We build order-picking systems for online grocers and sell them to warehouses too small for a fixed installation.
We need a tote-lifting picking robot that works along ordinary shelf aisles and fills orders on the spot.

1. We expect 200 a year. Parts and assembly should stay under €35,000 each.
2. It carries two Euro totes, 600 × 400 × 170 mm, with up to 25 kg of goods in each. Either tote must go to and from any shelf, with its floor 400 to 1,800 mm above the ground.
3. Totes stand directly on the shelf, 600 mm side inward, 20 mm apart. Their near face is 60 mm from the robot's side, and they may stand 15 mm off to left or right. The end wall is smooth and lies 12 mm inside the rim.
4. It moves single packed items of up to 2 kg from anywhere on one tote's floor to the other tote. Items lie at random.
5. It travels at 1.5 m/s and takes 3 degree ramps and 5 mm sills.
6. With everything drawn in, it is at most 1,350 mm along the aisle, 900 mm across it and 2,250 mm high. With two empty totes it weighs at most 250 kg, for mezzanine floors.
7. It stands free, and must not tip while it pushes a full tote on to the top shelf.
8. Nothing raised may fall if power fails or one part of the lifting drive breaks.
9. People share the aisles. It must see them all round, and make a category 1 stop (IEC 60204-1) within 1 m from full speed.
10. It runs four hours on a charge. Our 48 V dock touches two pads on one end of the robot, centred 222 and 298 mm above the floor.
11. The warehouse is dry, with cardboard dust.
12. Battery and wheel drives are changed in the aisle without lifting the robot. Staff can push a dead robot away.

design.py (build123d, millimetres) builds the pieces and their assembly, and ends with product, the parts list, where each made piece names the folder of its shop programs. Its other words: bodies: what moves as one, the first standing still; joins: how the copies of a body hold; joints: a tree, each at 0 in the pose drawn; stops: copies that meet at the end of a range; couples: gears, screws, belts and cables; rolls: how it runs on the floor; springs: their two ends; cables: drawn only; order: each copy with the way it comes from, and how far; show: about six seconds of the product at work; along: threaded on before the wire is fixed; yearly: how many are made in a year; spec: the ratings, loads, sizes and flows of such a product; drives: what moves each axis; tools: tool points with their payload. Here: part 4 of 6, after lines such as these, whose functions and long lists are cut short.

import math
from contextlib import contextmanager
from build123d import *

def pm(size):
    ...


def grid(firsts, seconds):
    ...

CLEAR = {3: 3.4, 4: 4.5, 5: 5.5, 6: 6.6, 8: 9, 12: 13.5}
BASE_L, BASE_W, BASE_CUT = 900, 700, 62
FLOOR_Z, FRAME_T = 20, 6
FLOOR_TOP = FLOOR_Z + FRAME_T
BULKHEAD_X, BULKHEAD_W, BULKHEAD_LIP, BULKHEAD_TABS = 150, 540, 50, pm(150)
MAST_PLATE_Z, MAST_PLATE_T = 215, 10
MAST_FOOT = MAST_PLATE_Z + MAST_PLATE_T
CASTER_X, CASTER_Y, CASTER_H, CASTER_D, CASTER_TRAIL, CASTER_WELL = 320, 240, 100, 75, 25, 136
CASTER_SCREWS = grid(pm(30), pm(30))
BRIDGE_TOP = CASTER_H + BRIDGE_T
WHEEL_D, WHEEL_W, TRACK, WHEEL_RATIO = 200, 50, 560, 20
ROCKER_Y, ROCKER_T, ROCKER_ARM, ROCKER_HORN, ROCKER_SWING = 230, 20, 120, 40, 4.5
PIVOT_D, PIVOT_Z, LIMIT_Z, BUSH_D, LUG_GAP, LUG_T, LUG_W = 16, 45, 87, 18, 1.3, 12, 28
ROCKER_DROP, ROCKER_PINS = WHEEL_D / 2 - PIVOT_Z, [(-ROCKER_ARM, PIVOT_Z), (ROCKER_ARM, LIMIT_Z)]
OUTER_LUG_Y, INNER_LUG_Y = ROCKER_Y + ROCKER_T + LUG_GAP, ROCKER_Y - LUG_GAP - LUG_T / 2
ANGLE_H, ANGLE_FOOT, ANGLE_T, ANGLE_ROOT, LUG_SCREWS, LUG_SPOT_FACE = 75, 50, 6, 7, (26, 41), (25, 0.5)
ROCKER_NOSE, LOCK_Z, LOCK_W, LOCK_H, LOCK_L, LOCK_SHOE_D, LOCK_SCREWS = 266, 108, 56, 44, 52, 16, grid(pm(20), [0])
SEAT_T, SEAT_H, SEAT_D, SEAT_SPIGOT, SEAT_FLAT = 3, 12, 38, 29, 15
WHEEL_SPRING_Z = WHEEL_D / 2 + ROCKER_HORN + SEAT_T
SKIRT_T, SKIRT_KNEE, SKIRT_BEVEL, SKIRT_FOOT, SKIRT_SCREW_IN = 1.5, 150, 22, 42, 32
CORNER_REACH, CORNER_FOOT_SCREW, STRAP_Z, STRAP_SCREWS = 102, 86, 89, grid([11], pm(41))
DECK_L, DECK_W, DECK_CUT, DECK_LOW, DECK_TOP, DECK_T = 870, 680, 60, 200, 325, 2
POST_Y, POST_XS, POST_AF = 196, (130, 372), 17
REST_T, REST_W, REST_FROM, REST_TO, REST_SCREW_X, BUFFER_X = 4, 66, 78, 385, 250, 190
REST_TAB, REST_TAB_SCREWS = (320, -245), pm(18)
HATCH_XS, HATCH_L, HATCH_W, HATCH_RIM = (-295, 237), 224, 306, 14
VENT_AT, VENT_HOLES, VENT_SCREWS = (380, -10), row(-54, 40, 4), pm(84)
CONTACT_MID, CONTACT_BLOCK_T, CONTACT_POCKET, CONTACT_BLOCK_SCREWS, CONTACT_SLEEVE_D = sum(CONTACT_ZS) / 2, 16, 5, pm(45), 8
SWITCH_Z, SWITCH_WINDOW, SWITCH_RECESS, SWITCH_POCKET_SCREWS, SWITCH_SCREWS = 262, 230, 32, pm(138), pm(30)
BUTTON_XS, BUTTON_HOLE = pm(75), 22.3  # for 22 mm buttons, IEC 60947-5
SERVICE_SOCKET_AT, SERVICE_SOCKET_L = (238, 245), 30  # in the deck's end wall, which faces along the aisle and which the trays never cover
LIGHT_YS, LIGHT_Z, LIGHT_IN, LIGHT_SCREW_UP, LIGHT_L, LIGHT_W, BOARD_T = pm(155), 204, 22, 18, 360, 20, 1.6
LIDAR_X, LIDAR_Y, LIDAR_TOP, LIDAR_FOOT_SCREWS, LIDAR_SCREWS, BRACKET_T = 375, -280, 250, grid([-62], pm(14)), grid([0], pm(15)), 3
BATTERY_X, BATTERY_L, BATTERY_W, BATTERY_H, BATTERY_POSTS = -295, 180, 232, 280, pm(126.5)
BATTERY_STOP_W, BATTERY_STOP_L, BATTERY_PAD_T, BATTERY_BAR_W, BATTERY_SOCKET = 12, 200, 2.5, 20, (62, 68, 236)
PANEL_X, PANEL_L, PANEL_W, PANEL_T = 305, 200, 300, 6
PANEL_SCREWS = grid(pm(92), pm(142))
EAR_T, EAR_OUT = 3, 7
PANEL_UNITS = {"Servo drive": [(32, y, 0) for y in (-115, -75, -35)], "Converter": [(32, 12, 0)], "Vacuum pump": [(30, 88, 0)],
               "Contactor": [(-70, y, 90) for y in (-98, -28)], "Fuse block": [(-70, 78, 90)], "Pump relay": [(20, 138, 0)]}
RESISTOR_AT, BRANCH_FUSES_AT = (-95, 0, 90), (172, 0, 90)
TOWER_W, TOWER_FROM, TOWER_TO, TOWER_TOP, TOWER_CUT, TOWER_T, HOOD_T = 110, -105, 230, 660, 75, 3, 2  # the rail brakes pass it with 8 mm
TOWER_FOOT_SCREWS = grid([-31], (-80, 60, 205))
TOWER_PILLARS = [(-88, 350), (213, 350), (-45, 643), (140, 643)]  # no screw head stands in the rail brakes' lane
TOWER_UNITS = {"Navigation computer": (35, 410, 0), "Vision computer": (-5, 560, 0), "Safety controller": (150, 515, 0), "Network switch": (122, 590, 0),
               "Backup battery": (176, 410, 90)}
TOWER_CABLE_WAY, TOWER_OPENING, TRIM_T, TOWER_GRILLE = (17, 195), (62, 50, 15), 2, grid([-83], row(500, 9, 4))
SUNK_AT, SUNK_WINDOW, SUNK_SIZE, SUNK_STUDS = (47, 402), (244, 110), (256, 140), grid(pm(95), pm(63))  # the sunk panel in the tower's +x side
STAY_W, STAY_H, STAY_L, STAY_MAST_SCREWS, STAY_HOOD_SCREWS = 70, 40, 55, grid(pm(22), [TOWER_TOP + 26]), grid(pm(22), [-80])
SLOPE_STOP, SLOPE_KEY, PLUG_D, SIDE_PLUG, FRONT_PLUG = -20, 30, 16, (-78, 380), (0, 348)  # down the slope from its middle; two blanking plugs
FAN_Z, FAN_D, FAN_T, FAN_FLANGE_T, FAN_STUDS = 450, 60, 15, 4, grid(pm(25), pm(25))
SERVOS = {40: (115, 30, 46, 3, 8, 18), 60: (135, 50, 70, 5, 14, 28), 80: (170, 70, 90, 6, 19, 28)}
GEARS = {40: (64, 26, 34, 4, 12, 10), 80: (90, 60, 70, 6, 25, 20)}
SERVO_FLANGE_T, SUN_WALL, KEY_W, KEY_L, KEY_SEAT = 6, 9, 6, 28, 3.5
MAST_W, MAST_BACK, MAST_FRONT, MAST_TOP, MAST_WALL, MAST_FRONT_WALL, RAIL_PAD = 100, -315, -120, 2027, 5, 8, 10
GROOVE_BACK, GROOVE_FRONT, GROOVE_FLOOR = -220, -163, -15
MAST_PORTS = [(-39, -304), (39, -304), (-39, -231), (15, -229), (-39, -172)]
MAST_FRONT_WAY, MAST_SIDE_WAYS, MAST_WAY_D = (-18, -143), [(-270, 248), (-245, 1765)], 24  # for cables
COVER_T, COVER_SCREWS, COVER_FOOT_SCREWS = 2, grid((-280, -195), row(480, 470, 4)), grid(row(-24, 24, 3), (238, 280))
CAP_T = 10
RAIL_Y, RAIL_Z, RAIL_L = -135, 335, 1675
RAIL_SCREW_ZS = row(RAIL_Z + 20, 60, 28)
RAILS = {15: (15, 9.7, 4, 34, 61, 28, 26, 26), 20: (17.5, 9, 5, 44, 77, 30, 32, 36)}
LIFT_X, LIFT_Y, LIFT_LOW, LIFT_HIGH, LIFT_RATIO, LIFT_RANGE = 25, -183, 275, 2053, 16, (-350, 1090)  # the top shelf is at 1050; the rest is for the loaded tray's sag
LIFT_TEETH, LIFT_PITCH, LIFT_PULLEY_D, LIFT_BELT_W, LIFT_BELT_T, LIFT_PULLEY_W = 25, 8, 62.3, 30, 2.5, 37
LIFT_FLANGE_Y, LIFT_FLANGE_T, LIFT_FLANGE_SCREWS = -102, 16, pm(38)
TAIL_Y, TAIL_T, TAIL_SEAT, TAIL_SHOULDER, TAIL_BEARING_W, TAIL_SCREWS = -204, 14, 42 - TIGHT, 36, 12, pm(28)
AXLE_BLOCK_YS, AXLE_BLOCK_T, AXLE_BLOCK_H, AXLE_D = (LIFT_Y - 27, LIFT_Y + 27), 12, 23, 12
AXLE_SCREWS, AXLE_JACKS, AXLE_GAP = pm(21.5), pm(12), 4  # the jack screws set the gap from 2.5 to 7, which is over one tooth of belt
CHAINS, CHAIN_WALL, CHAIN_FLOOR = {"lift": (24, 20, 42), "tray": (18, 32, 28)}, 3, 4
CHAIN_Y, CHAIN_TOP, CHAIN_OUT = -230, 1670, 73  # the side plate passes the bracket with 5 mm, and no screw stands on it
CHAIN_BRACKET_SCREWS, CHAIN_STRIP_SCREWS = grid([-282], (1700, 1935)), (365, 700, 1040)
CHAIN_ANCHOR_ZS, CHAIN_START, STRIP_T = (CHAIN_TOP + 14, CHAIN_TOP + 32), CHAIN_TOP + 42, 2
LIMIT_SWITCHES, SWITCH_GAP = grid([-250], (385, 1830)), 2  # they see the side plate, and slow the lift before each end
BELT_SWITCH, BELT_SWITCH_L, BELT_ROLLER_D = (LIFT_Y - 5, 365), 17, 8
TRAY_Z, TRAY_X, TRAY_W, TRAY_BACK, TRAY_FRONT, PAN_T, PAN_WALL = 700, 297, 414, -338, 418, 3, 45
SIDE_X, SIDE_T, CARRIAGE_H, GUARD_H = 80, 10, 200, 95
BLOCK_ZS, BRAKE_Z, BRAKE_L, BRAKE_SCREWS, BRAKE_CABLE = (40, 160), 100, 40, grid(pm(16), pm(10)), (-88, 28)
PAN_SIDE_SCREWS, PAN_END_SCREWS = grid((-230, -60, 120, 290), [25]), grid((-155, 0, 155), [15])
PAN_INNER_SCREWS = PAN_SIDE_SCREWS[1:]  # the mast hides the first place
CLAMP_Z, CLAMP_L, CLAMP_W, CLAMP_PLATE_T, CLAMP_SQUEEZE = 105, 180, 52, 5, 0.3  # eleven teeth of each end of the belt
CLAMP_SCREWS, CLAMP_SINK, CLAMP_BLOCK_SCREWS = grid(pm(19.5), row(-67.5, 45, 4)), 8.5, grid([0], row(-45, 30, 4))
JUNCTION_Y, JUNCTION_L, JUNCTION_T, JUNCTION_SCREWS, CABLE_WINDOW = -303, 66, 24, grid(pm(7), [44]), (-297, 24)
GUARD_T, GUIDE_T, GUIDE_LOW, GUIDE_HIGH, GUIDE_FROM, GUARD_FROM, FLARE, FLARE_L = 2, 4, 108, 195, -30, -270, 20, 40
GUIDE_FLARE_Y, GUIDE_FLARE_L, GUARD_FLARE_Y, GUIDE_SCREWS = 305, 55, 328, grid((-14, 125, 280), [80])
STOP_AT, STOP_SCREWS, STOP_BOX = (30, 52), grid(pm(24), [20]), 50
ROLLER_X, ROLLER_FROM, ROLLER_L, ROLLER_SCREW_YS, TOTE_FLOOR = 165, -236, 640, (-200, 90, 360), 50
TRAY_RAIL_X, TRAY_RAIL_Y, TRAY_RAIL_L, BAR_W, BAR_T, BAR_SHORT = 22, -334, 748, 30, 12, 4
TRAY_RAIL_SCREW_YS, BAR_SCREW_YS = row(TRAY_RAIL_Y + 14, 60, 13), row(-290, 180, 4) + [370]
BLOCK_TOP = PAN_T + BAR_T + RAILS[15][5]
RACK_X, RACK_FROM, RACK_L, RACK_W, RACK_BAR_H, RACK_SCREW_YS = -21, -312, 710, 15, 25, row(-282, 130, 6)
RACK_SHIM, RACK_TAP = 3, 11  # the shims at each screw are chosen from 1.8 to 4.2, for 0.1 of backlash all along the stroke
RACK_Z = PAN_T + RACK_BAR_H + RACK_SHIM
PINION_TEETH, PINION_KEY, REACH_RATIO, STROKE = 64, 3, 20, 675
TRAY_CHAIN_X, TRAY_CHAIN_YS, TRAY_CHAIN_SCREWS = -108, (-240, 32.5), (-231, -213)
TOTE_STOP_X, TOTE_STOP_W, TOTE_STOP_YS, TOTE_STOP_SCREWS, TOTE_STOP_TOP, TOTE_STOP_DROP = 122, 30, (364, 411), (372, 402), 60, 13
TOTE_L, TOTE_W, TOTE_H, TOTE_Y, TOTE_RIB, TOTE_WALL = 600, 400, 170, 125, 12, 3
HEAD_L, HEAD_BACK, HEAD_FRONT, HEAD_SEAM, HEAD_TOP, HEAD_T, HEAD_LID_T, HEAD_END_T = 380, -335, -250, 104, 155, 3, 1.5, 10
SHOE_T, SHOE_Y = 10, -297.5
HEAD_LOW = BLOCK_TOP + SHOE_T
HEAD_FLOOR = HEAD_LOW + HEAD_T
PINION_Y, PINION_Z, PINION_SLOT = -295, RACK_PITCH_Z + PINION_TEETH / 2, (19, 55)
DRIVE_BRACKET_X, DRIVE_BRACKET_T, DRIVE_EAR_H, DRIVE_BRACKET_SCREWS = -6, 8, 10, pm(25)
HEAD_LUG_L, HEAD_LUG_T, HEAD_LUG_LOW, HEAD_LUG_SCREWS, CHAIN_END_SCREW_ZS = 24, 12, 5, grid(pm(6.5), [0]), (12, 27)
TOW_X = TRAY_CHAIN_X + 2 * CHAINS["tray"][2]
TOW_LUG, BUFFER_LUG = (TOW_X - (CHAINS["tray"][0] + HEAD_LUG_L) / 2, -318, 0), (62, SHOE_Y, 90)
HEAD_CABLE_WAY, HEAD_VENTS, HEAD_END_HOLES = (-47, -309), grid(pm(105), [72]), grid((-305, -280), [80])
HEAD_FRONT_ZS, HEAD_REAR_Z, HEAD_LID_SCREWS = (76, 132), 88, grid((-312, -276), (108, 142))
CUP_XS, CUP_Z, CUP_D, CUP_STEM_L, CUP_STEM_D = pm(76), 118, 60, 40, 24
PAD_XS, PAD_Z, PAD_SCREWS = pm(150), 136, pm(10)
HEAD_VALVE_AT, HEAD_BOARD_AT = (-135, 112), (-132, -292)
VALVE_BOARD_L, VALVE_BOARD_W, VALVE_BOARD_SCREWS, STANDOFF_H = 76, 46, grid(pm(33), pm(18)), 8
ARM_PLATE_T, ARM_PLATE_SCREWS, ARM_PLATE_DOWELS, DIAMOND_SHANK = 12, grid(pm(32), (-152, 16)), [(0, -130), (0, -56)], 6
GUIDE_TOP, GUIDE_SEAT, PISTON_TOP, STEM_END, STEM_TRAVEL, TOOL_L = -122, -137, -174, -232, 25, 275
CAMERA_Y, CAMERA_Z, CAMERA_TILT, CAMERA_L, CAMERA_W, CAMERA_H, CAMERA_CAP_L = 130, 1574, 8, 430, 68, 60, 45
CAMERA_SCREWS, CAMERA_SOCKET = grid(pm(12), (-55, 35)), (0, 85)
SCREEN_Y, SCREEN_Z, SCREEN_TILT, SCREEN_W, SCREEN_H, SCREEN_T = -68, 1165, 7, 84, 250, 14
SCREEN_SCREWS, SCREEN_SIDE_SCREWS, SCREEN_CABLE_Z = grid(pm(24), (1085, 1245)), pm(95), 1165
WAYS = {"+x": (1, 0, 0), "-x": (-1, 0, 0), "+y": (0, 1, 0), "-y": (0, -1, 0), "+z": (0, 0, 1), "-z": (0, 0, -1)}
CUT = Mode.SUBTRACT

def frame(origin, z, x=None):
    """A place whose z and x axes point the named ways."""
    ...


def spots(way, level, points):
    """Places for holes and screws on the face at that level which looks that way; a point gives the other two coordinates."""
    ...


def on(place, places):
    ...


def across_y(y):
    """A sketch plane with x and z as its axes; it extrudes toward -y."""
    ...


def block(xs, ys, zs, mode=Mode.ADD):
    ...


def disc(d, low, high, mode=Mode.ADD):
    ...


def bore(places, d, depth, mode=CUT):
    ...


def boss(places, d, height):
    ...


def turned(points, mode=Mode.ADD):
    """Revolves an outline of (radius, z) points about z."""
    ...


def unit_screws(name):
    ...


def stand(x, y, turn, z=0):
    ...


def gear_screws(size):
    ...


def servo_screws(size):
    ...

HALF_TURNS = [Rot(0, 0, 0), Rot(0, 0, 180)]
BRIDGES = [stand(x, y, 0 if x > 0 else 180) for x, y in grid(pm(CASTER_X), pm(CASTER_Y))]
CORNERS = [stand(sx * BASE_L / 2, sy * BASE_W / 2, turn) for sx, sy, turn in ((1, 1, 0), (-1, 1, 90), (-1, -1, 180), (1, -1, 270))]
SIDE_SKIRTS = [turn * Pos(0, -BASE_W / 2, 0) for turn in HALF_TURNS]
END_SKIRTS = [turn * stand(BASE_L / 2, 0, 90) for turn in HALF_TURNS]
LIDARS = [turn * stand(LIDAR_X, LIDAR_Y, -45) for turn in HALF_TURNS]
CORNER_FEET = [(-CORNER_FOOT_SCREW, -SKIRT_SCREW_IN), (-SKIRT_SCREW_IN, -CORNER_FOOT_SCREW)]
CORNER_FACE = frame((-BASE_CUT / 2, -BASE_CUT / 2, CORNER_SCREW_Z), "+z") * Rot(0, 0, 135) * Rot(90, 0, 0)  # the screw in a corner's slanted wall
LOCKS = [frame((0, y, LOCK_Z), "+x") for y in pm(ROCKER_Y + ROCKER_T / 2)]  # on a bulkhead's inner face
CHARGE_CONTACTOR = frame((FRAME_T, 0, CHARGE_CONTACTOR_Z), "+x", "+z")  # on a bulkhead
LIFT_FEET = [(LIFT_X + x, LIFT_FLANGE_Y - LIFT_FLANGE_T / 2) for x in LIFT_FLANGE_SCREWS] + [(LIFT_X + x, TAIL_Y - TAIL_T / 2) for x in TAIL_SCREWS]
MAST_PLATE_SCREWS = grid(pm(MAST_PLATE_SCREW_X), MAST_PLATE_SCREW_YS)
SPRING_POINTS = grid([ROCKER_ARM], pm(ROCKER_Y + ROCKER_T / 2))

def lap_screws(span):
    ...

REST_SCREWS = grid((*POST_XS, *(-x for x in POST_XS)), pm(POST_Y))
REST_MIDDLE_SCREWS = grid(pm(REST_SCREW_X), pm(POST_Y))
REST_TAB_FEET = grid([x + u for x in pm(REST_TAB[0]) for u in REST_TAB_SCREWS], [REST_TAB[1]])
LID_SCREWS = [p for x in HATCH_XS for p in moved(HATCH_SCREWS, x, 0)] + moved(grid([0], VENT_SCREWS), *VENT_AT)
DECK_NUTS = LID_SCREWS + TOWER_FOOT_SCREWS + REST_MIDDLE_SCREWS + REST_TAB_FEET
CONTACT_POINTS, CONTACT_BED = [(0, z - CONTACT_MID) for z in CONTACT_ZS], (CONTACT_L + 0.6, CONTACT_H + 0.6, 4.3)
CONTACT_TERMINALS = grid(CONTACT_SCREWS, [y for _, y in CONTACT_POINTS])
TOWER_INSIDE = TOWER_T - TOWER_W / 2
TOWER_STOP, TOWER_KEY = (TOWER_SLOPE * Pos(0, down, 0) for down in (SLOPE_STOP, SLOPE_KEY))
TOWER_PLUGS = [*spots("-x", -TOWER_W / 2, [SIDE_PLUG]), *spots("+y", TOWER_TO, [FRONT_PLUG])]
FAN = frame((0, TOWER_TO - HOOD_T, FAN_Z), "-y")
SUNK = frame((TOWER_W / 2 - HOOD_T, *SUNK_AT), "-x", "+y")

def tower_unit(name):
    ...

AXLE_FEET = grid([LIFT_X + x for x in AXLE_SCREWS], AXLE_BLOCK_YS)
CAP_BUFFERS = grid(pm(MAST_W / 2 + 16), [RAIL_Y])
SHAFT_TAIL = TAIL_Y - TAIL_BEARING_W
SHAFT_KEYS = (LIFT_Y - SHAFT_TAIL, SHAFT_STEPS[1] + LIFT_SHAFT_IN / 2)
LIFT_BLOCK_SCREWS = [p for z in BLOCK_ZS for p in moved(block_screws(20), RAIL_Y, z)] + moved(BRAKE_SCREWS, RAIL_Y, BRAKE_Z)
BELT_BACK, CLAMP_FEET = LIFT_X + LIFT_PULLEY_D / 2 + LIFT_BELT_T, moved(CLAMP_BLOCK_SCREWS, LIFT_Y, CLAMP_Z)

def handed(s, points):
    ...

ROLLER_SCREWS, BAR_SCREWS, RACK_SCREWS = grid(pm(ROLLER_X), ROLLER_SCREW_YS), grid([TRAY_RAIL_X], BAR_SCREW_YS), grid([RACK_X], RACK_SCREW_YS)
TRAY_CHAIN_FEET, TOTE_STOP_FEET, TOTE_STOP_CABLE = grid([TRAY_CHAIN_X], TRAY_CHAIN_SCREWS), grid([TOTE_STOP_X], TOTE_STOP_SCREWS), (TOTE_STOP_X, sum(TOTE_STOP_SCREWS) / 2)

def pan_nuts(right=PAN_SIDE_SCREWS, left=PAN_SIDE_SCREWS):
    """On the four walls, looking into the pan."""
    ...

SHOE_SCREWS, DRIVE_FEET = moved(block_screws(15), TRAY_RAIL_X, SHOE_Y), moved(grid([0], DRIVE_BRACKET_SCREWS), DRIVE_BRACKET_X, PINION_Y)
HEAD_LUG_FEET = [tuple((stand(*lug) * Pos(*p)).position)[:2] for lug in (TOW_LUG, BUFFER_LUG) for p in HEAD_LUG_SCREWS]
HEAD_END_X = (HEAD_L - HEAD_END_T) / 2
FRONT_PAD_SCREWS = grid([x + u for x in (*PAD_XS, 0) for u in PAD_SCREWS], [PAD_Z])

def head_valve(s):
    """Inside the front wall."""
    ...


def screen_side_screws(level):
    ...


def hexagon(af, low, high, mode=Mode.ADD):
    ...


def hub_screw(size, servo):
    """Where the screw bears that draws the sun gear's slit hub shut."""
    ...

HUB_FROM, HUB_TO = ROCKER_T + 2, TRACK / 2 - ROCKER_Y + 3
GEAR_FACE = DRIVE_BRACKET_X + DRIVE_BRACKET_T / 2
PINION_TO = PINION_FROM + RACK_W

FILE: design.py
def blanking_plug(t):
    """A blind grommet, whose groove takes the sheet."""
    with BuildPart() as plug:
        r = PLUG_D / 2
        turned([(0, -t - 2), (r, -t - 2), (r + 1.5, -t), (r, -t), (r, 0), (r + 2, 0), (r + 1, 1.5), (0, 2)])
    return plug.part


def button_contacts():
    with BuildPart() as part:
        block(pm(16), pm(15), (-34, 0))
        disc(22, -12, 0, CUT)
    return part.part


def inductive_switch(out):
    """out: how far its face stands off the mast."""
    with BuildPart() as switch:
        disc(12, -MAST_WALL - 6, out)
        hexagon(15, 0, 3)
    return switch.part


BELT_ROLLER_Z = 2 * LIFT_X - BELT_BACK - GROOVE_FLOOR - BELT_ROLLER_D / 2


def belt_switch():
    """Screwed into the groove's floor at z = 0."""
    with BuildPart() as switch:
        disc(12, -BELT_SWITCH_L, 0)
        hexagon(15, 0, 3)
        disc(10.1, -10, 3, CUT)
    return switch.part


def belt_switch_plunger():
    """With its roller, as the taut belt holds it."""
    with BuildPart() as plunger:
        disc(10, -9, BELT_ROLLER_Z)
        bore(spots("+x", 2.5, [(0, BELT_ROLLER_Z)]), BELT_ROLLER_D, 5, Mode.ADD)
    return plunger.part


def plate_fitting(back, front):
    """Screwed into the arm plate from behind z = 0; back and front: how far it stands out on each side."""
    with BuildPart() as fitting:
        disc(12, 0, ARM_PLATE_T)
        disc(10, 0, ARM_PLATE_T + front)
        hexagon(15, -4, 0)
        disc(14, -back, -4)
    return fitting.part


def junction_box():
    """Its back at x = 0 lies on a side plate, over the window to the tray."""
    with BuildPart() as box:
        block((-JUNCTION_T, 0), pm(JUNCTION_L / 2), (0, 52))
        bore(spots("+x", 0, JUNCTION_SCREWS), 4, 12)
    return box.part


def code_reader():
    with BuildPart() as reader:
        with BuildSketch():
            RectangleRounded(34, 22, 3)
        extrude(amount=18)
        disc(10, 17, 18, CUT)
        bore(spots("-z", 0, grid(PAD_SCREWS, [0])), 4, 10)
    return reader.part


def bellows(d, neck, length, folds):
    """It opens toward +z, and has an M10 nipple behind z = 0."""
    step = (length - 8) / folds
    waves = [p for k in range(folds) for p in ((neck / 2, 8 + step * k), (d / 2 - 1, 8 + step * (k + 0.45)), (d / 2 - 1, 8 + step * (k + 0.6)))]
    turned([(3, -10), (5, -10), (5, 0), (10, 0), (10, 6), *waves, (neck / 2, length), (neck / 2 - 4, length), (neck / 2 - 4, 10), (3, 8)])


TOTE_FACE = TOTE_Y - TOTE_L / 2 + TOTE_RIB


def tote_cup():
    """As its vacuum draws it in, on to its stop; free, it is 12 mm longer."""
    length = TOTE_FACE - HEAD_FRONT - CUP_STEM_L
    with BuildPart() as cup:
        bellows(CUP_D - 6, 36, length - 7, 3)
        turned([(14, length - 7), (18, length - 7), (CUP_D / 2, length - 1.5), (CUP_D / 2, length), (CUP_D / 2 - 3, length)])
    return cup.part


PICK_CUP_L = TOOL_L + STEM_END


def pick_cup():
    with BuildPart() as cup:
        bellows(36, 24, PICK_CUP_L - 11, 2)
    return cup.part


def pick_lip():
    with BuildPart() as lip:
        turned([(8, PICK_CUP_L - 11), (15, PICK_CUP_L - 11), (23, PICK_CUP_L - 4), (23, PICK_CUP_L), (20, PICK_CUP_L)])
    return lip.part


def hose_fitting(thread, length):
    with BuildPart() as fitting:
        disc(thread, -length, 0)
        hexagon(thread + 4, 0, 5)
        disc(thread + 2, 5, 14)
        disc(6, 0, 14, CUT)
        disc(thread - 4, -length, 0, CUT)
    return fitting.part


def fan():
    with BuildPart() as part:
        with BuildSketch():
            RectangleRounded(FAN_D, FAN_D, 4)
        extrude(amount=FAN_FLANGE_T)
        disc(FAN_D, 0, FAN_T)
        disc(FAN_D - 3, 0, FAN_T, CUT)
        disc(26, 1, FAN_T)
        block(pm(FAN_D / 2 - 1), pm(1.5), (FAN_T - 2, FAN_T))  # struts; the blades are left off
        block(pm(1.5), pm(FAN_D / 2 - 1), (FAN_T - 2, FAN_T))
        bore(spots("+z", FAN_FLANGE_T, FAN_STUDS), CLEAR[4], FAN_FLANGE_T)
    return part.part


def camera():
    """A bar under z = 0, with the projector in one end cap and the lens in the other."""
    with BuildPart() as bar:
        for y, length, grow in ((0, CAMERA_L - CAMERA_CAP_L, 0), *((y, CAMERA_CAP_L, 3) for y in pm((CAMERA_L - CAMERA_CAP_L) / 2))):
            with BuildSketch(across_y(y)):
                with Locations((0, -CAMERA_H / 2)):
                    RectangleRounded(CAMERA_W + grow, CAMERA_H + grow, 14)
            extrude(amount=length / 2, both=True)
        fillet(bar.edges().group_by(Axis.Y)[0] + bar.edges().group_by(Axis.Y)[-1], 8)
        bore(spots("-z", -CAMERA_H - 2, grid([0], pm(CAMERA_L / 2 - 26))), 30, 6)
        bore(spots("+z", 0, CAMERA_SCREWS), 5, 9)
        boss(spots("+z", 0, [CAMERA_SOCKET]), 16, 24)  # socket with its plug
    return bar.part


def screen():
    with BuildPart() as part:
        with BuildSketch():
            RectangleRounded(SCREEN_W, SCREEN_H, 8)
        extrude(amount=SCREEN_T)
        block(pm(SCREEN_W / 2 - 5), pm(SCREEN_H / 2 - 22), (SCREEN_T - 0.5, SCREEN_T), CUT)
        block(pm(SCREEN_W / 2 - DECK_T), pm(SCREEN_SIDE_SCREWS[1] + 8), (-14, 0))
        bore(screen_side_screws(SCREEN_W / 2 - DECK_T), 4, 8)
    return part.part


def tote():
    """A Euro container: a thin wall inside a rim, a foot band and upright ribs."""
    length, width = TOTE_L - 2 * TOTE_RIB, TOTE_W - 2 * TOTE_RIB
    with BuildPart() as box:
        with BuildSketch():
            RectangleRounded(width, length, 6)
        extrude(amount=TOTE_H)
        for z, high in ((12, 5), (TOTE_H - 22, 22)):
            with BuildSketch(Plane.XY.offset(z)):
                RectangleRounded(TOTE_W, TOTE_L, 12)
            extrude(amount=high)
        for y in (-282, -225, -75, 75, 225, 282):
            block(pm(TOTE_W / 2), (y - 2, y + 2), (12, TOTE_H))
        for x in (-182, -125, 125, 182):
            block((x - 2, x + 2), pm(TOTE_L / 2), (12, TOTE_H))
        block(pm(55), pm(TOTE_L / 2), (TOTE_H - 50, TOTE_H))
        for ys in ((-length / 2, -TOTE_L), (length / 2, TOTE_L)):
            block(pm(51), ys, (TOTE_H - 46, TOTE_H - 14), CUT)  # a closed grip in each end
        with BuildSketch(Plane.XY.offset(5)):
            RectangleRounded(width - 2 * TOTE_WALL, length - 2 * TOTE_WALL, 4)
        extrude(amount=TOTE_H, mode=CUT)
    return box.part


def packet(length, width, height, edge):
    with BuildPart() as part:
        block(pm(length / 2), pm(width / 2), (0, height))
        fillet(part.edges(), edge)
    return part.part


# ================================================================ where each copy goes, in the order of assembly
PLACES, BODIES, JOINS, JOINTS, COUPLES, ORDER, SCREW_KINDS = {}, {"base": []}, [], [], [], [], {}
open_groups = [ORDER]
STANDARDS = {"Cap": "ISO4762 M", "Button": "ISO7380 M", "Countersunk": "ISO10642 M", "Set": "ISO4026 M", "Tapping": "TAPPING "}
HERE = [Location()]


def axis_of(place, way="out"):
    """A named way, or "out" and "back" along a place's own z."""
    own = Plane(place).z_dir * (1 if way == "out" else -1)
    return WAYS.get(way) or tuple(round(v, 4) + 0 for v in own)


def point_of(place, point=(0, 0, 0)):
    return [round(v, 3) + 0 for v in (place * Pos(*point)).position]


def copies(piece, body, places):
    first = len(PLACES.setdefault(piece, [])) + 1
    names = [f"{piece}-{first + k}" for k in range(len(places))]
    PLACES[piece] += places
    BODIES.setdefault(body, []).extend(names)
    return names


def step(names, way=None, travel=0):
    open_groups[-1].append({"put": names, **({"from": way, "travel": travel} if way else {})})


def fit(piece, body, places, way=None, travel=0, join=None):
    """Places copies of a piece, and brings them in from that way. join: (the copy that holds them, how)."""
    names = copies(piece, body, places)
    ways = [way and axis_of(p, way) for p in places]
    for each in dict.fromkeys(ways):
        step([n for n, w in zip(names, ways) if w == each], each, travel)
    JOINS.extend([name, *join] for name in names if join)
    return names


def fit_unit(parts, place, way=None, travel=0):
    """The parts of one bought unit go in together. parts: (piece, body)."""
    names = [copies(piece, body, [place])[0] for piece, body in parts]
    step(names, way and axis_of(place, way), travel)
    return names


def screws(kind, d, length, body, places, travel=0, locked=False):
    """Button screws take little torque, and so they are all bought with a locking patch."""
    piece = f"{kind} screw {STANDARDS[kind].split(' ')[1]}{d}x{length}" + " with nylon patch" * (locked or kind == "Button")
    SCREW_KINDS[piece] = {"bought": f"{STANDARDS[kind]}{d}x{length}"}
    return fit(piece, body, places, "out", travel or length + 3)


@contextmanager
def group(name, way=None, travel=0):
    """What is fitted inside is built aside first, and then brought in as one."""
    open_groups.append([])
    yield
    steps = open_groups.pop()
    open_groups[-1].append({"group": name, "steps": steps})
    step([f"@{name}"], WAYS.get(way, way), travel)


def joint(name, kind, parent, place, **more):
    """The body of that name moves about or along the place's z."""
    JOINTS.append({"name": name, "type": kind, "on": parent, "moves": name, "at": point_of(place), "axis": axis_of(place), **more})


def geared_servo(kind, size, servo, body, place, output, ratio):
    """A servo motor on a planetary gear. Gives the motor's case and rotor."""
    rotor, seat = f"{output} rotor", place * Pos(0, 0, -GEARS[size][0])
    _, sun, shaft = fit_unit([(f"{kind} gear", body), (f"{kind} sun gear", rotor), (f"{kind} gear output", output)], place)
    motor = fit_unit([(f"{kind} motor", body), (f"{kind} motor rotor", rotor)], seat, "back", 40)
    screws("Cap", SERVOS[servo][3], 16 if servo > 40 else 12, body, on(seat, spots("-z", -SERVO_FLANGE_T, servo_screws(servo))))
    screws("Cap", 3, 8, rotor, [place * hub_screw(size, servo)], size)
    JOINS.append([motor[1], sun, "clamp"])
    joint(output, "hinge", body, place)
    joint(rotor, "hinge", body, place)
    COUPLES.append({"follows": rotor, "drive": output, "ratio": ratio, "between": [sun, shaft], "unit": True})
    return motor


def units(name, places, travel):
    fit(name, "base", places, "out", travel)
    screws("Cap", 4, 8, "base", [p * s for p in places for s in spots("+z", EAR_T, unit_screws(name))], travel + 20, locked=True)


def clinch_nuts(d, body, sheet, places):
    fit(f"Clinch nut M{d}", body, places, "out", 5, (sheet, "press"))


def unit_on_studs(name, body, sheet, place, t, travel):
    """place: on the near face of the sheet, t thick, that the studs are pressed into."""
    fit("Clinch stud", body, on(place, spots("+z", -t, unit_screws(name))), "back", 14, (sheet, "press"))
    fit(name, body, [place], "out", travel)
    fit("Lock nut", body, on(place, spots("+z", EAR_T, unit_screws(name))), "out", 10)


def board_on_standoffs(piece, body, sheet, place, holes):
    """place: on the far face of the sheet that the standoffs are pressed into."""
    fit("Standoff", body, on(place, spots("+z", 0, holes)), "back", 12, (sheet, "press"))
    fit(piece, body, [place * Pos(0, 0, STANDOFF_H)], "out", 20)
    screws("Cap", 3, 6, body, on(place, spots("+z", STANDOFF_H + BOARD_T, holes)))


MOTORS = {}
SIDES = {"right": -1, "left": 1}  # of the wheels, looking along +x


# ---------------------------------------------------------------- chassis, casters, wheels and skirt
def fit_caster(k, place):
    fork, wheel, axle = f"caster {k}", f"caster wheel {k}", place * frame((-CASTER_TRAIL, 0, CASTER_D / 2), "+y")
    step(copies("Caster plate", "base", [place]) + copies("Caster fork", fork, [place]) + copies("Caster wheel", wheel, [axle]), WAYS["-z"], 90)
    screws("Cap", 8, 12, "base", on(place, spots("-z", CASTER_H - 4, CASTER_SCREWS)), locked=True)
    joint(fork, "hinge", "base", place * Pos(0, 0, CASTER_H - 15))
    joint(wheel, "hinge", fork, axle)


def fit_drive(side, s):
    rocker, wheel, out = f"{side} rocker", f"{side} wheel", "+y" if s > 0 else "-y"
    middle, gear = Pos(0, s * (ROCKER_Y + ROCKER_T / 2), WHEEL_D / 2), frame((0, s * ROCKER_Y, WHEEL_D / 2), out, "+z")
    with group(f"{side} drive", out, 240):
        MOTORS[wheel] = geared_servo("Wheel", 80, 60, rocker, gear, wheel, WHEEL_RATIO)
        arm = fit("Rocker", rocker, [middle], out, 80)[0]
        screws("Cap", 6, 30, rocker, on(gear, spots("+z", ROCKER_T, gear_screws(80))), locked=True)
        eye = [(-ROCKER_ARM, -ROCKER_DROP)]
        fit("Pivot bush", rocker, on(middle, spots("+y", ROCKER_T / 2, eye) + spots("-y", -ROCKER_T / 2, eye)), "out", 15, (arm, "press"))
        fit_unit([("Wheel hub", wheel), ("Tyre", wheel)], gear, "out", 60)
        fit("Wheel washer", wheel, [gear * Pos(0, 0, HUB_TO)], "out", 30)
        screws("Cap", 6, 16, wheel, [gear * Pos(0, 0, HUB_TO + 3)], locked=True)
        seat = middle * Pos(ROCKER_ARM, 0, ROCKER_HORN)
        fit("Spring seat", rocker, [seat], "out", 15)
        screws("Cap", 6, 20, rocker, [seat * Pos(0, 0, SEAT_H)], locked=True)
    lugs = [stand(x, s * OUTER_LUG_Y, 90 - 90 * s, FLOOR_TOP) for x in pm(ROCKER_ARM)]
    fit("Outer lug", "base", lugs, out, 90)
    fit("Rocker pin", "base", spots(out, s * (ROCKER_Y - LUG_GAP), ROCKER_PINS), "out", 55)
    screws("Cap", 6, 12, "base", [p for lug in lugs for p in on(lug, spots("+z", ANGLE_T, grid([0], LUG_SCREWS)))], locked=True)
    # The wheel drops only where the floor falls away under it.
    joint(rocker, "hinge", "base", middle * frame((-ROCKER_ARM, 0, -ROCKER_DROP), "+y"), range=pm(ROCKER_SWING), holds_by="load")


def fit_skirt():
    """The four panels come off from outside, with the robot on the floor."""
    behind = -SKIRT_T - DECK_T / 2
    for k, place in enumerate(CORNERS, 1):
        with group(f"corner {k}", "+z", 160):
            corner = fit("Skirt corner", "base", [place])[0]
            for at in on(place, [frame((-CORNER_REACH, behind, STRAP_Z), "-y", "-x"), frame((behind, -CORNER_REACH, STRAP_Z), "-x", "-y")]):
                strap = fit("Skirt strap", "base", [at], "out", 5, (corner, "weld"))[0]  # spot welds
                clinch_nuts(4, "base", strap, on(at, spots("+z", DECK_T / 2, STRAP_SCREWS)))
        screws("Button", 5, 8, "base", on(place, [*spots("+z", FLOOR_TOP + SKIRT_T, CORNER_FEET), CORNER_FACE]))
    for piece, places, span in (("Side skirt", SIDE_SKIRTS, BASE_L), ("End skirt", END_SKIRTS, BASE_W)):
        for place in places:
            step(copies(piece, "base", [place]), axis_of(place * frame((0, 0, 0), "-y")), 50)
            screws("Button", 4, 6, "base", on(place, lap_screws(span)))


with group("chassis"):
    weld = (fit("Floor plate", "base", HERE)[0], "weld")  # MAG fillets
    fit("Inner lug", "base", [Pos(x, y, 0) for x, y in grid(pm(ROCKER_ARM), pm(INNER_LUG_Y))], "+z", 20, weld)
    fit("Bulkhead", "base", [turn * Pos(BULKHEAD_X, 0, 0) for turn in HALF_TURNS], "+z", 20, weld)
    fit("Caster bridge", "base", BRIDGES, "+z", 20, weld)
    fit("Battery stop", "base", [Pos(BATTERY_X + x, 0, FLOOR_TOP) for x in pm((BATTERY_L + BATTERY_STOP_W + 1) / 2)], "+z", 20, weld)
    fit("Corner lug", "base", [place * CORNER_FACE * Pos(0, 0, -SKIRT_T) for place in CORNERS], "+z", 20, weld)
    for lock in on(Pos(BULKHEAD_X, 0, 0), LOCKS):
        fit_unit([("Rocker lock", "base"), ("Rocker lock shoe", "base")], lock, "out", 25)
        screws("Cap", 6, 16, "base", on(lock, spots("-z", 0, LOCK_SCREWS)), locked=True)
    for k, bridge in enumerate(BRIDGES, 1):
        fit_caster(k, Pos(bridge.position))
    for side, s in SIDES.items():
        fit_drive(side, s)
    fit_skirt()
fit("Wheel spring", "base", spots("+z", WHEEL_SPRING_Z, SPRING_POINTS), "+z", 20)

# ---------------------------------------------------------------- electronics and lidars
units("Brake resistor", [stand(*RESISTOR_AT, FLOOR_TOP)], 200)
PANEL = Pos(PANEL_X, 0, FLOOR_TOP)
with group("electronics", "+z", 200):
    fit("Electronics plate", "base", [PANEL])
    for name, places in PANEL_UNITS.items():
        units(name, [PANEL * stand(*at, PANEL_T) for at in places], 130)
screws("Button", 5, 12, "base", on(PANEL, spots("+z", PANEL_T, PANEL_SCREWS)))
units("Contactor", [Pos(BULKHEAD_X, 0, 0) * CHARGE_CONTACTOR], 60)
for k, place in enumerate(LIDARS, 1):
    with group(f"lidar {k}", "+z", 100):
        fit_unit([("Lidar", "base"), ("Lidar window", "base")], place)
        fit("Lidar bracket", "base", [place], "+z", 20)
        screws("Button", 5, 10, "base", on(place, spots("+z", LIDAR_TOP + BRACKET_T, LIDAR_SCREWS)))
    screws("Button", 5, 10, "base", on(place, spots("+z", BRIDGE_TOP + BRACKET_T, LIDAR_FOOT_SCREWS)))
fit("Post stud", "base", spots("+z", CASTER_H + 20, grid(pm(POST_XS[1]), pm(POST_Y))), "+z", 10)
fit("Long post", "base", spots("+z", BRIDGE_TOP, grid(pm(POST_XS[1]), pm(POST_Y))), "+z", 20)

# ---------------------------------------------------------------- mast with its lift drive
LIFT_GEAR = frame((LIFT_X, LIFT_FLANGE_Y, LIFT_LOW), "-y", "-x")
with group("mast", "+z", 60):
    fit("Mast plate", "base", [Pos(0, 0, MAST_PLATE_Z)])
    fit("Spring seat", "base", spots("-z", MAST_PLATE_Z, SPRING_POINTS), "out", 15)
    screws("Cap", 6, 20, "base", spots("-z", MAST_PLATE_Z - SEAT_H, SPRING_POINTS), locked=True)
    tail = frame((LIFT_X, SHAFT_TAIL, LIFT_LOW), "+y", "-x")
    # The shaft is built on the bench, where a sleeve reaches the bearing's inner ring through the tail plate: no press force passes the balls.
    with group("lift shaft", "+z", 20):
        shaft = fit("Lift shaft", "lift pulley", [tail])[0]
        fit("Key", "lift pulley", [tail * Pos(GEARS[80][5] / 2 - KEY_SEAT, 0, z) for z in SHAFT_KEYS], "-x", 10)
        fit("Lift pulley", "lift pulley", [frame((LIFT_X, LIFT_Y, LIFT_LOW), "+y", "-x")], "-y", 60)
        with group("tail bearing", "-y", 20):
            plate = fit("Tail plate", "base", [Pos(LIFT_X, TAIL_Y, LIFT_LOW)])[0]
            outer, inner = fit_unit([("Tail bearing outer ring", "base"), ("Tail bearing inner ring", "lift pulley")], tail, "out", 20)
    JOINS += [[outer, plate, "press"], [inner, shaft, "press"]]
    screws("Cap", 8, 25, "base", spots("-z", MAST_PLATE_Z, LIFT_FEET[2:]))
    mast = fit("Mast", "base", HERE, "+z", 100)[0]
    screws("Cap", 8, 30, "base", spots("-z", MAST_PLATE_Z, MAST_PORTS), locked=True)
    fit("Mast grommet", "base", spots("+x", MAST_W / 2 - MAST_WALL, MAST_SIDE_WAYS), "out", 10)
    with group("lift drive", "+y", 60):
        MOTORS["lift"] = geared_servo("Lift", 80, 80, "base", LIFT_GEAR, "lift pulley", LIFT_RATIO)
        fit("Lift flange", "base", [Pos(LIFT_X, LIFT_FLANGE_Y, LIFT_LOW)], "-y", 20)
        screws("Cap", 6, 20, "base", on(LIFT_GEAR, spots("+z", LIFT_FLANGE_T - 6.5, gear_screws(80))))
    screws("Cap", 8, 25, "base", spots("-z", MAST_PLATE_Z, LIFT_FEET[:2]))
    for way, s in (("+x", 1), ("-x", -1)):
        fit("Lift rail", "base", [frame((s * MAST_W / 2, RAIL_Y, RAIL_Z), way, "+y" if s > 0 else "-y")], "out", 20)
        screws("Cap", 5, 16, "base", spots(way, s * (MAST_W / 2 + RAILS[20][1]), grid([RAIL_Y], RAIL_SCREW_ZS)))
    fit("Mast cover", "base", HERE, "-y", 170)
    screws("Button", 4, 6, "base", spots("-x", -MAST_W / 2 - COVER_T, COVER_SCREWS) + spots("-y", MAST_BACK - COVER_T, COVER_FOOT_SCREWS))
    fit("Post stud", "base", spots("+z", MAST_PLATE_Z + 22, grid(pm(POST_XS[0]), pm(POST_Y))), "+z", 12)
    fit("Short post", "base", spots("+z", MAST_FOOT, grid(pm(POST_XS[0]), pm(POST_Y))), "+z", 20)
screws("Cap", 6, 16, "base", spots("+z", MAST_FOOT, MAST_PLATE_SCREWS), locked=True)
units("Fuse block", [stand(*BRANCH_FUSES_AT, MAST_FOOT)], 60)

# ---------------------------------------------------------------- battery, deck and tower
BATTERY_TOP, BATTERY_FEET = FLOOR_TOP + BATTERY_H, grid([BATTERY_X], BATTERY_POSTS)
fit("Post stud", "base", spots("+z", FLOOR_Z + 20, BATTERY_FEET), "+z", 10)
fit("Battery post", "base", spots("+z", FLOOR_TOP, BATTERY_FEET), "+z", 20)
DECK_INSIDE = DECK_L / 2 - DECK_T
CONTACTS, SWITCH_POCKET = frame((DECK_INSIDE, 0, CONTACT_MID), "+x"), Pos(0, DECK_W / 2 - DECK_T, SWITCH_Z)
MAIN_SWITCH = SWITCH_POCKET * frame((0, -SWITCH_RECESS - DECK_T, 0), "+y")
LIGHTS = [turn * frame((DECK_INSIDE - LIGHT_IN, 0, LIGHT_Z), "-z", "+y") for turn in HALF_TURNS]
with group("deck", "+z", 1860):
    clinch_nuts(4, "base", fit("Deck", "base", HERE)[0], spots("-z", DECK_TOP - DECK_T, DECK_NUTS))
    fit("Edge trim", "base", [Pos(*TOWER_CABLE_WAY, DECK_TOP)], "+z", 10)
    fit("Service socket", "base", spots("+x", DECK_L / 2, [SERVICE_SOCKET_AT]), "out", 35)
    fit("Socket nut", "base", spots("-x", DECK_INSIDE, [SERVICE_SOCKET_AT]), "out", 30)
    with group("charge contacts", "-x", 30):
        fit("Contact block", "base", [CONTACTS])
        fit("Charge contact", "base", on(CONTACTS, spots("+z", -CONTACT_POCKET, CONTACT_POINTS)), "out", 10)
        fit("Terminal sleeve", "base", on(CONTACTS, spots("+z", -CONTACT_BLOCK_T, CONTACT_TERMINALS)), "back", 15)
        terminals = on(CONTACTS, spots("-z", -CONTACT_BLOCK_T, CONTACT_TERMINALS))
        fit("Terminal washer", "base", terminals, "out", 5)
        screws("Cap", 4, 18, "base", [p * Pos(0, 0, 1) for p in terminals])
    screws("Button", 4, 12, "base", on(CONTACTS, spots("+z", DECK_T, grid(CONTACT_BLOCK_SCREWS, [0]))))
    with group("main switch", "-y", 40):
        clinch_nuts(4, "base", fit("Switch pocket", "base", [SWITCH_POCKET])[0], on(SWITCH_POCKET, spots("-y", -DECK_T, grid(SWITCH_POCKET_SCREWS, [0]))))
        fit("Main switch", "base", [MAIN_SWITCH], "back", 35)
        screws("Button", 4, 8, "base", on(MAIN_SWITCH, spots("+z", DECK_T, grid(SWITCH_SCREWS, [0]))))
        fit("Push button", "base", on(MAIN_SWITCH, spots("+z", DECK_T, grid(BUTTON_XS, [0]))), "out", 20)
        fit("Button contacts", "base", on(MAIN_SWITCH, spots("+z", 0, grid(BUTTON_XS, [0]))), "back", 15)
    screws("Button", 4, 8, "base", spots("+y", DECK_W / 2, grid(SWITCH_POCKET_SCREWS, [SWITCH_Z])))
    for k, heel in enumerate([turn * Pos(DECK_INSIDE, y, LIGHT_Z) for turn in HALF_TURNS for y in LIGHT_YS], 1):
        with group(f"light bracket {k}", "-z", 40):
            bracket = fit("Light bracket", "base", [heel])[0]
            clinch_nuts(4, "base", bracket, on(heel, spots("-x", -DECK_T, [(0, LIGHT_SCREW_UP)])))
            clinch_nuts(3, "base", bracket, on(heel, spots("+z", DECK_T, [(-LIGHT_IN, 0)])))
    for turn, light in zip(HALF_TURNS, LIGHTS):
        screws("Button", 4, 8, "base", on(turn, spots("+x", DECK_L / 2, grid(LIGHT_YS, [LIGHT_Z + LIGHT_SCREW_UP]))))
        fit("Light board", "base", [light], "out", 15)
        screws("Cap", 3, 6, "base", on(light, spots("+z", BOARD_T, grid(LIGHT_YS, [0]))))
fit("Battery", "base", [Pos(BATTERY_X, 0, FLOOR_TOP)], "+z", 310)  # through the rear hatch
with group("battery bar", "+z", 30):
    bar = fit("Battery bar", "base", [Pos(BATTERY_X, 0, BATTERY_TOP + BATTERY_PAD_T)])[0]
    fit("Battery pad", "base", [Pos(BATTERY_X, 0, BATTERY_TOP)], "-z", 10, (bar, "glue"))
screws("Button", 6, 16, "base", spots("+z", BATTERY_TOP + BATTERY_PAD_T + FRAME_T, BATTERY_FEET))
with group("tower plate", "+z", 20):
    plate = fit("Tower plate", "base", HERE)[0]
    holders = [p for name in TOWER_UNITS for p in on(tower_unit(name), spots("+z", -TOWER_T, unit_screws(name)))]
    fit("Clinch stud", "base", holders + spots("+x", -TOWER_W / 2, TOWER_PILLARS), "back", 14, (plate, "press"))
    fit("Plate grommet", "base", TOWER_PLUGS[:1], "out", 10)
screws("Button", 4, 8, "base", spots("+z", DECK_TOP + TOWER_T, TOWER_FOOT_SCREWS))
for name in TOWER_UNITS:
    fit(name, "base", [tower_unit(name)], "out", 70)
    fit("Lock nut", "base", on(tower_unit(name), spots("+z", EAR_T, unit_screws(name))), "out", 10)
fit("Tower pillar", "base", spots("+x", TOWER_INSIDE, TOWER_PILLARS), "out", 15)

with group("tower hood", "+x", 130):
    hood = fit("Tower hood", "base", HERE)[0]
    fit("Clinch stud", "base", on(FAN, spots("+z", -HOOD_T, FAN_STUDS)) + on(SUNK, spots("+z", -HOOD_T, SUNK_STUDS)), "back", 14, (hood, "press"))
    fit("Tower panel", "base", [SUNK], "out", 15)
    fit("Lock nut", "base", on(SUNK, spots("+z", HOOD_T, SUNK_STUDS)), "out", 15)
    fit("Fan", "base", [FAN], "out", 20)
    fit("Lock nut", "base", on(FAN, spots("+z", FAN_FLANGE_T, FAN_STUDS)), "out", 15)
    clinch_nuts(4, "base", hood, spots("-z", TOWER_TOP - HOOD_T, STAY_HOOD_SCREWS))
    fit("Hood grommet", "base", TOWER_PLUGS[1:], "out", 10)
    fit("Stop collar", "base", [TOWER_STOP], "out", 10)
    fit("Stop button", "base", [TOWER_STOP * Pos(0, 0, 2)], "out", 20)
    fit("Stop contacts", "base", [TOWER_STOP * Pos(0, 0, -HOOD_T)], "back", 15)
    fit("Release switch", "base", [TOWER_KEY], "out", 20)
    fit("Button contacts", "base", [TOWER_KEY * Pos(0, 0, -HOOD_T)], "back", 15)
screws("Button", 4, 8, "base", spots("+x", TOWER_W / 2, TOWER_PILLARS))
fit("Tower stay", "base", HERE, "+z", 10)
screws("Button", 5, 10, "base", spots("+y", MAST_FRONT + TOWER_T, STAY_MAST_SCREWS))
screws("Button", 4, 10, "base", spots("+z", TOWER_TOP + TOWER_T, STAY_HOOD_SCREWS))
RESTS = [turn * Pos(0, y, DECK_TOP) for turn in HALF_TURNS for y in pm(POST_Y)]
fit("Rest tab", "base", spots("+z", DECK_TOP, grid(pm(REST_TAB[0]), [REST_TAB[1]])), "+z", 10)
screws("Button", 4, 8, "base", spots("+z", DECK_TOP + GUARD_T, REST_TAB_FEET))
fit("Rest plate", "base", RESTS, "+z", 10)
screws("Button", 6, 16, "base", spots("+z", DECK_TOP + REST_T, REST_SCREWS))
screws("Button", 4, 10, "base", spots("+z", DECK_TOP + REST_T, REST_MIDDLE_SCREWS))
fit("Lift buffer", "base", spots("+z", DECK_TOP + REST_T, grid(pm(BUFFER_X), pm(POST_Y))), "out", 10)
fit("Hatch", "base", spots("+z", DECK_TOP, grid(HATCH_XS, [0])), "+z", 10)
fit("Vent strip", "base", spots("+z", DECK_TOP, [VENT_AT]), "+z", 10)
screws("Button", 4, 8, "base", spots("+z", DECK_TOP + DECK_T, LID_SCREWS))
fit("Limit switch", "base", spots("-x", -MAST_W / 2, LIMIT_SWITCHES), "out", 15)
fit_unit([("Belt switch", "base"), ("Belt switch plunger", "base")], frame((GROOVE_FLOOR, *BELT_SWITCH), "+x"), "out", 80)
fit("Chain strip", "base", [Pos(MAST_W / 2, CHAIN_Y, 0)], "+x", 10)
screws("Countersunk", 3, 8, "base", spots("+x", MAST_W / 2 + STRIP_T, grid([CHAIN_Y], CHAIN_STRIP_SCREWS)), locked=True)

# ---------------------------------------------------------------- blocks, mast head, belt and chain
CARRIAGE, TRAYS, HANDS = Pos(0, 0, TRAY_Z), {"front": 1, "rear": -1}, {1: "Right", -1: "Left"}
# The rail brakes are the lift's catch: they shut when the power fails, a stop is called, the belt goes slack or the motor loses its load.
for piece, z in (("Lift block", BLOCK_ZS[0]), ("Rail brake", BRAKE_Z), ("Lift block", BLOCK_ZS[1])):
    fit(piece, "lift", [CARRIAGE * frame((s * MAST_W / 2, RAIL_Y, z), way) for way, s in (("+x", 1), ("-x", -1))], "+z", MAST_TOP - TRAY_Z)
CAP_TOP, LIFT_IDLER = MAST_TOP + CAP_T, frame((LIFT_X, LIFT_Y, LIFT_HIGH), "-y")
with group("mast cap", "+z", 60):
    fit("Mast cap", "base", [Pos(0, 0, MAST_TOP)])
    fit("Lift buffer", "base", spots("-z", MAST_TOP, CAP_BUFFERS), "out", 10)
    for piece, y in zip(("Axle block", "Axle nut block"), AXLE_BLOCK_YS):
        with group(piece.lower(), "+z", 10):
            fit(piece, "base", [Pos(LIFT_X, y, CAP_TOP + AXLE_GAP)])
            screws("Set", 6, 30, "base", spots("+z", CAP_TOP + 30, grid([LIFT_X + x for x in AXLE_JACKS], [y])), locked=True)
    screws("Cap", 5, 35, "base", spots("+z", CAP_TOP + AXLE_GAP + AXLE_BLOCK_H, AXLE_FEET), locked=True)
screws("Countersunk", 8, 30, "base", spots("+z", CAP_TOP, MAST_PORTS))
fit_unit([("Lift idler", "lift idler"), ("Lift idler core", "base")], LIFT_IDLER, "+z", 70)
fit("Idler axle", "base", [LIFT_IDLER * Pos(0, 0, -21)], "out", 80)
CLAMP = CARRIAGE * frame((BELT_BACK, LIFT_Y, CLAMP_Z), "+x")
fit("Lift clamp plate", "lift", [CLAMP * Pos(0, 0, -LIFT_BELT_T)], "out", 30)
# One unguarded belt: the lidars stop it when anyone comes near.
ORDER.append({"put": copies("Lift belt", "base", [frame((LIFT_X, LIFT_Y, LIFT_LOW), "+y", "+z")]), "in_place": "threaded"})
fit("Clamp block", "lift", [CLAMP], "out", 30)
screws("Cap", 5, 20, "lift", on(CLAMP, spots("+z", SIDE_X - BELT_BACK - CLAMP_SINK, CLAMP_SCREWS)), 30, locked=True)
joint("lift idler", "hinge", "base", LIFT_IDLER)
COUPLES.append({"follows": "lift pulley", "drive": "lift", "ratio": 360 / (LIFT_TEETH * LIFT_PITCH), "between": ["Lift pulley-1", "Lift clamp plate-1"], "belt": "Lift belt-1"})
COUPLES.append({"follows": "lift idler", "drive": "lift pulley", "between": ["Lift idler-1", "Lift pulley-1"], "belt": "Lift belt-1"})
fit("Lift chain", "base", [frame((MAST_W / 2 + STRIP_T, CHAIN_Y, CHAIN_START), "+x", "-y")], "+x", 30)
screws("Countersunk", 4, 12, "base", spots("+x", MAST_W / 2 + STRIP_T + CHAIN_FLOOR, grid([CHAIN_Y], CHAIN_ANCHOR_ZS)), 30, locked=True)
fit("Chain bracket", "base", HERE, "+x", 40)
screws("Button", 4, 6, "base", spots("+x", MAST_W / 2 + DECK_T, CHAIN_BRACKET_SCREWS))


# ---------------------------------------------------------------- carriage, trays and extractors
def fit_guide(tray, s, way):
    """On the side s of a tray."""
    fit(f"{HANDS[s]} guide", "lift", [tray * Pos(s * (TRAY_W / 2 - GUIDE_T), 0, 0)], way, 20)


def build_head(side, tray, s):
    head, wheel, back = f"{side} extractor", f"{side} pinion", "-x" if s > 0 else "+x"
    fit("Head shoe", head, [tray * Pos(0, 0, BLOCK_TOP + SHOE_T / 2) * Rot(0, 90 - 90 * s, 0)], "+z", 20)
    with group(f"{head} box", "+z", 60):
        body = fit(f"{HANDS[s]} head body", head, [tray])[0]
        lugs = [tray * stand(s * x, y, turn or 90 - 90 * s) for x, y, turn in (TOW_LUG, BUFFER_LUG)]
        fit("Head lug", head, lugs, "-z", 10)
        screws("Countersunk", 4, 12, head, on(tray, spots("+z", HEAD_FLOOR, handed(s, HEAD_LUG_FEET))), locked=True)
        fit("Chain end", head, [tray * Pos(s * TOW_X, TOW_LUG[1], 0)], "-z", 10)
        screws("Button", 4, 30, head, on(lugs[0], spots("-x", -HEAD_LUG_L / 2, grid([0], CHAIN_END_SCREW_ZS))))
        x, y = HEAD_BOARD_AT
        board_on_standoffs("Valve board", head, body, tray * Pos(s * x, y, HEAD_LOW), VALVE_BOARD_SCREWS)
        unit_on_studs("Vacuum valve", head, body, tray * head_valve(s), HEAD_T, 15)
        fit("Head grommet", head, [tray * Pos(s * HEAD_CABLE_WAY[0], HEAD_CABLE_WAY[1], HEAD_LOW)], "+z", 10)
        cups = on(tray, spots("+y", HEAD_FRONT, grid(CUP_XS, [CUP_Z])))
        fit("Hose fitting", head, on(tray, spots("-y", HEAD_FRONT - HEAD_T, grid(CUP_XS, [CUP_Z]))), "out", 20)
        fit("Cup stem", head, cups, "out", 15)
        fit("Tote cup", head, [p * Pos(0, 0, CUP_STEM_L) for p in cups], "out", 15)
        fit("Head pad", head, on(tray, spots("+y", HEAD_FRONT, grid(PAD_XS, [PAD_Z]))), "out", 10)
        fit("Code reader", head, on(tray, spots("+y", HEAD_FRONT, [(0, PAD_Z)])), "out", 10)
        screws("Cap", 4, 12, head, on(tray, spots("-y", HEAD_FRONT - HEAD_T, FRONT_PAD_SCREWS)))
        fit("Head end", head, [tray * Pos(x, 0, 0) for x in pm(HEAD_END_X)], "+z", 100)
        screws("Button", 4, 10, head, on(tray, spots("+y", HEAD_FRONT, grid(pm(HEAD_END_X), HEAD_FRONT_ZS)) + spots("-y", HEAD_BACK, grid(pm(HEAD_END_X), [HEAD_REAR_Z]))))
    screws("Button", 4, 18, head, on(tray, spots("+z", HEAD_FLOOR, handed(s, SHOE_SCREWS))))
    gear = tray * frame((s * GEAR_FACE, PINION_Y, PINION_Z), back, "+z")
    with group(f"{head} drive", "+z", 115):
        MOTORS[head] = geared_servo("Extractor", 40, 40, head, gear, wheel, REACH_RATIO)
        fit("Drive bracket", head, [tray * Pos(s * DRIVE_BRACKET_X, PINION_Y, PINION_Z)], back, 35)
        screws("Button", 4, 16, head, on(gear, spots("+z", DRIVE_BRACKET_T, gear_screws(40))))
        driver, _ = fit_unit([("Pinion", wheel), ("Slip hub", wheel)], gear, "out", 20)
        fit("Pinion washer", wheel, [gear * Pos(0, 0, PINION_TO)], "out", 10)
        screws("Button", 3, 8, wheel, [gear * Pos(0, 0, PINION_TO + 1)])
    screws("Cap", 4, 20, head, on(tray, spots("+z", HEAD_FLOOR + DRIVE_EAR_H, handed(s, DRIVE_FEET))), locked=True)
    fit("Head lid", head, [tray], "+z", 110)
    screws("Button", 4, 8, head, [p for way, k in (("+x", 1), ("-x", -1)) for p in on(tray, spots(way, k * (HEAD_L / 2 + HEAD_LID_T), HEAD_LID_SCREWS))])
    return driver


def build_tray(side, s):
    tray, head, stop = CARRIAGE * Pos(s * TRAY_X, 0, 0), f"{side} extractor", f"{side} tote stop"
    out, back = ("+x", "-x")[::s]
    with group(f"{side} side plate", out, 40):
        fit("Side plate", "lift", [CARRIAGE * Pos(s * (SIDE_X + SIDE_T / 2), 0, 0)])
        fit_guide(tray, -s, out)
        screws("Button", 4, 14, "lift", on(CARRIAGE, spots(back, s * SIDE_X, GUIDE_SCREWS)))
        junction = CARRIAGE * stand(s * SIDE_X, JUNCTION_Y, 90 - 90 * s)
        fit("Junction box", "lift", [junction], back, 10)
        screws("Button", 4, 20, "lift", on(junction, spots("+x", SIDE_T, JUNCTION_SCREWS)))
    screws("Button", 5, 16, "lift", on(CARRIAGE, spots(out, s * (SIDE_X + SIDE_T), LIFT_BLOCK_SCREWS)))  # low heads, which a tote passes
    if s > 0:
        screws("Button", 6, 20, "lift", on(CARRIAGE, spots(out, SIDE_X + SIDE_T, CLAMP_FEET)))
    with group(f"{side} pan", out, 20):
        clinch_nuts(5, "lift", fit("Tray pan", "lift", [tray])[0], on(tray, pan_nuts(*(PAN_SIDE_SCREWS, PAN_INNER_SCREWS)[::s])))
        bar = tray * Pos(s * TRAY_RAIL_X, 0, PAN_T)
        with group(f"{side} rail", "+z", 50):
            fit("Rail bar", "lift", [bar])
            fit("Extractor rail", "lift", [bar * Pos(0, TRAY_RAIL_Y, BAR_T)], "+z", 20)
            screws("Cap", 4, 16, "lift", on(bar, spots("+z", BAR_T + RAILS[15][1], grid([0], TRAY_RAIL_SCREW_YS))))
            fit("Extractor block", head, [bar * Pos(0, SHOE_Y, BAR_T)], "-y", 70)
        screws("Button", 5, 12, "lift", on(tray, spots("-z", 0, handed(s, BAR_SCREWS))))
        fit("Rack bar", "lift", [tray * Pos(s * RACK_X, 0, PAN_T)], "+z", 50)
        fit("Rack shim", "lift", on(tray, spots("+z", RACK_Z - RACK_SHIM, handed(s, RACK_SCREWS))), "+z", 20)
        teeth = fit("Rack", "lift", [tray * Pos(s * RACK_X, 0, RACK_Z)], "+z", 20)[0]
        screws("Button", 5, 40, "lift", on(tray, spots("-z", 0, handed(s, RACK_SCREWS))))
        MOTORS[stop] = fit_unit([("Tote stop", "lift"), ("Tote stop blade", stop)], tray * Pos(s * TOTE_STOP_X, 0, 0), "+z", 50)
        screws("Button", 4, 10, "lift", on(tray, spots("-z", 0, handed(s, TOTE_STOP_FEET))))
        fit("Tray chain", "lift", [tray * Pos(s * TRAY_CHAIN_X, TRAY_CHAIN_YS[0], PAN_T)], "+z", 50)
        screws("Button", 4, 8, "lift", on(tray, spots("-z", 0, handed(s, TRAY_CHAIN_FEET))))
        fit("Roller track", "lift", [tray * Pos(x, ROLLER_FROM, PAN_T) for x in pm(ROLLER_X)], "+z", 50)
        screws("Button", 5, 10, "lift", on(tray, spots("-z", 0, ROLLER_SCREWS)))
        driver = build_head(side, tray, s)
    screws("Button", 5, 16, "lift", on(CARRIAGE, spots(back, s * SIDE_X, PAN_INNER_SCREWS)))
    face = s * (TRAY_W / 2 + GUARD_T)
    with group(f"{side} guard", out, 20):
        fit(f"{HANDS[s]} guard", "lift", [tray * Pos(s * TRAY_W / 2, 0, 0)])
        fit_guide(tray, s, back)
        screws("Button", 4, 6, "lift", on(tray, spots(out, face, GUIDE_SCREWS)))
        box = tray * frame((face, *STOP_AT), out, "+y" if s > 0 else "-y")
        fit("Stop box", "lift", [box], "out", 10)
        screws("Button", 4, 8, "lift", on(box, spots("-z", -GUARD_T, STOP_SCREWS)))
        fit("Stop button", "lift", [box * Pos(0, 0, STOP_BOX)], "out", 20)
    screws("Button", 5, 8, "lift", on(tray, spots(out, face, PAN_SIDE_SCREWS)))
    joint(stop, "slide", "lift", tray * Pos(s * TOTE_STOP_X, TOTE_STOP_YS[1], 30), range=(-TOTE_STOP_DROP, 0))
    joint(head, "slide", "lift", tray * frame((s * TRAY_RAIL_X, SHOE_Y, BLOCK_TOP), "+y"), range=(0, STROKE), after={stop: -TOTE_STOP_DROP})
    COUPLES.append({"follows": f"{side} pinion", "drive": head, "ratio": s * 360 / (math.pi * PINION_TEETH), "between": [driver, teeth], "unit": True})


for side, s in TRAYS.items():
    build_tray(side, s)
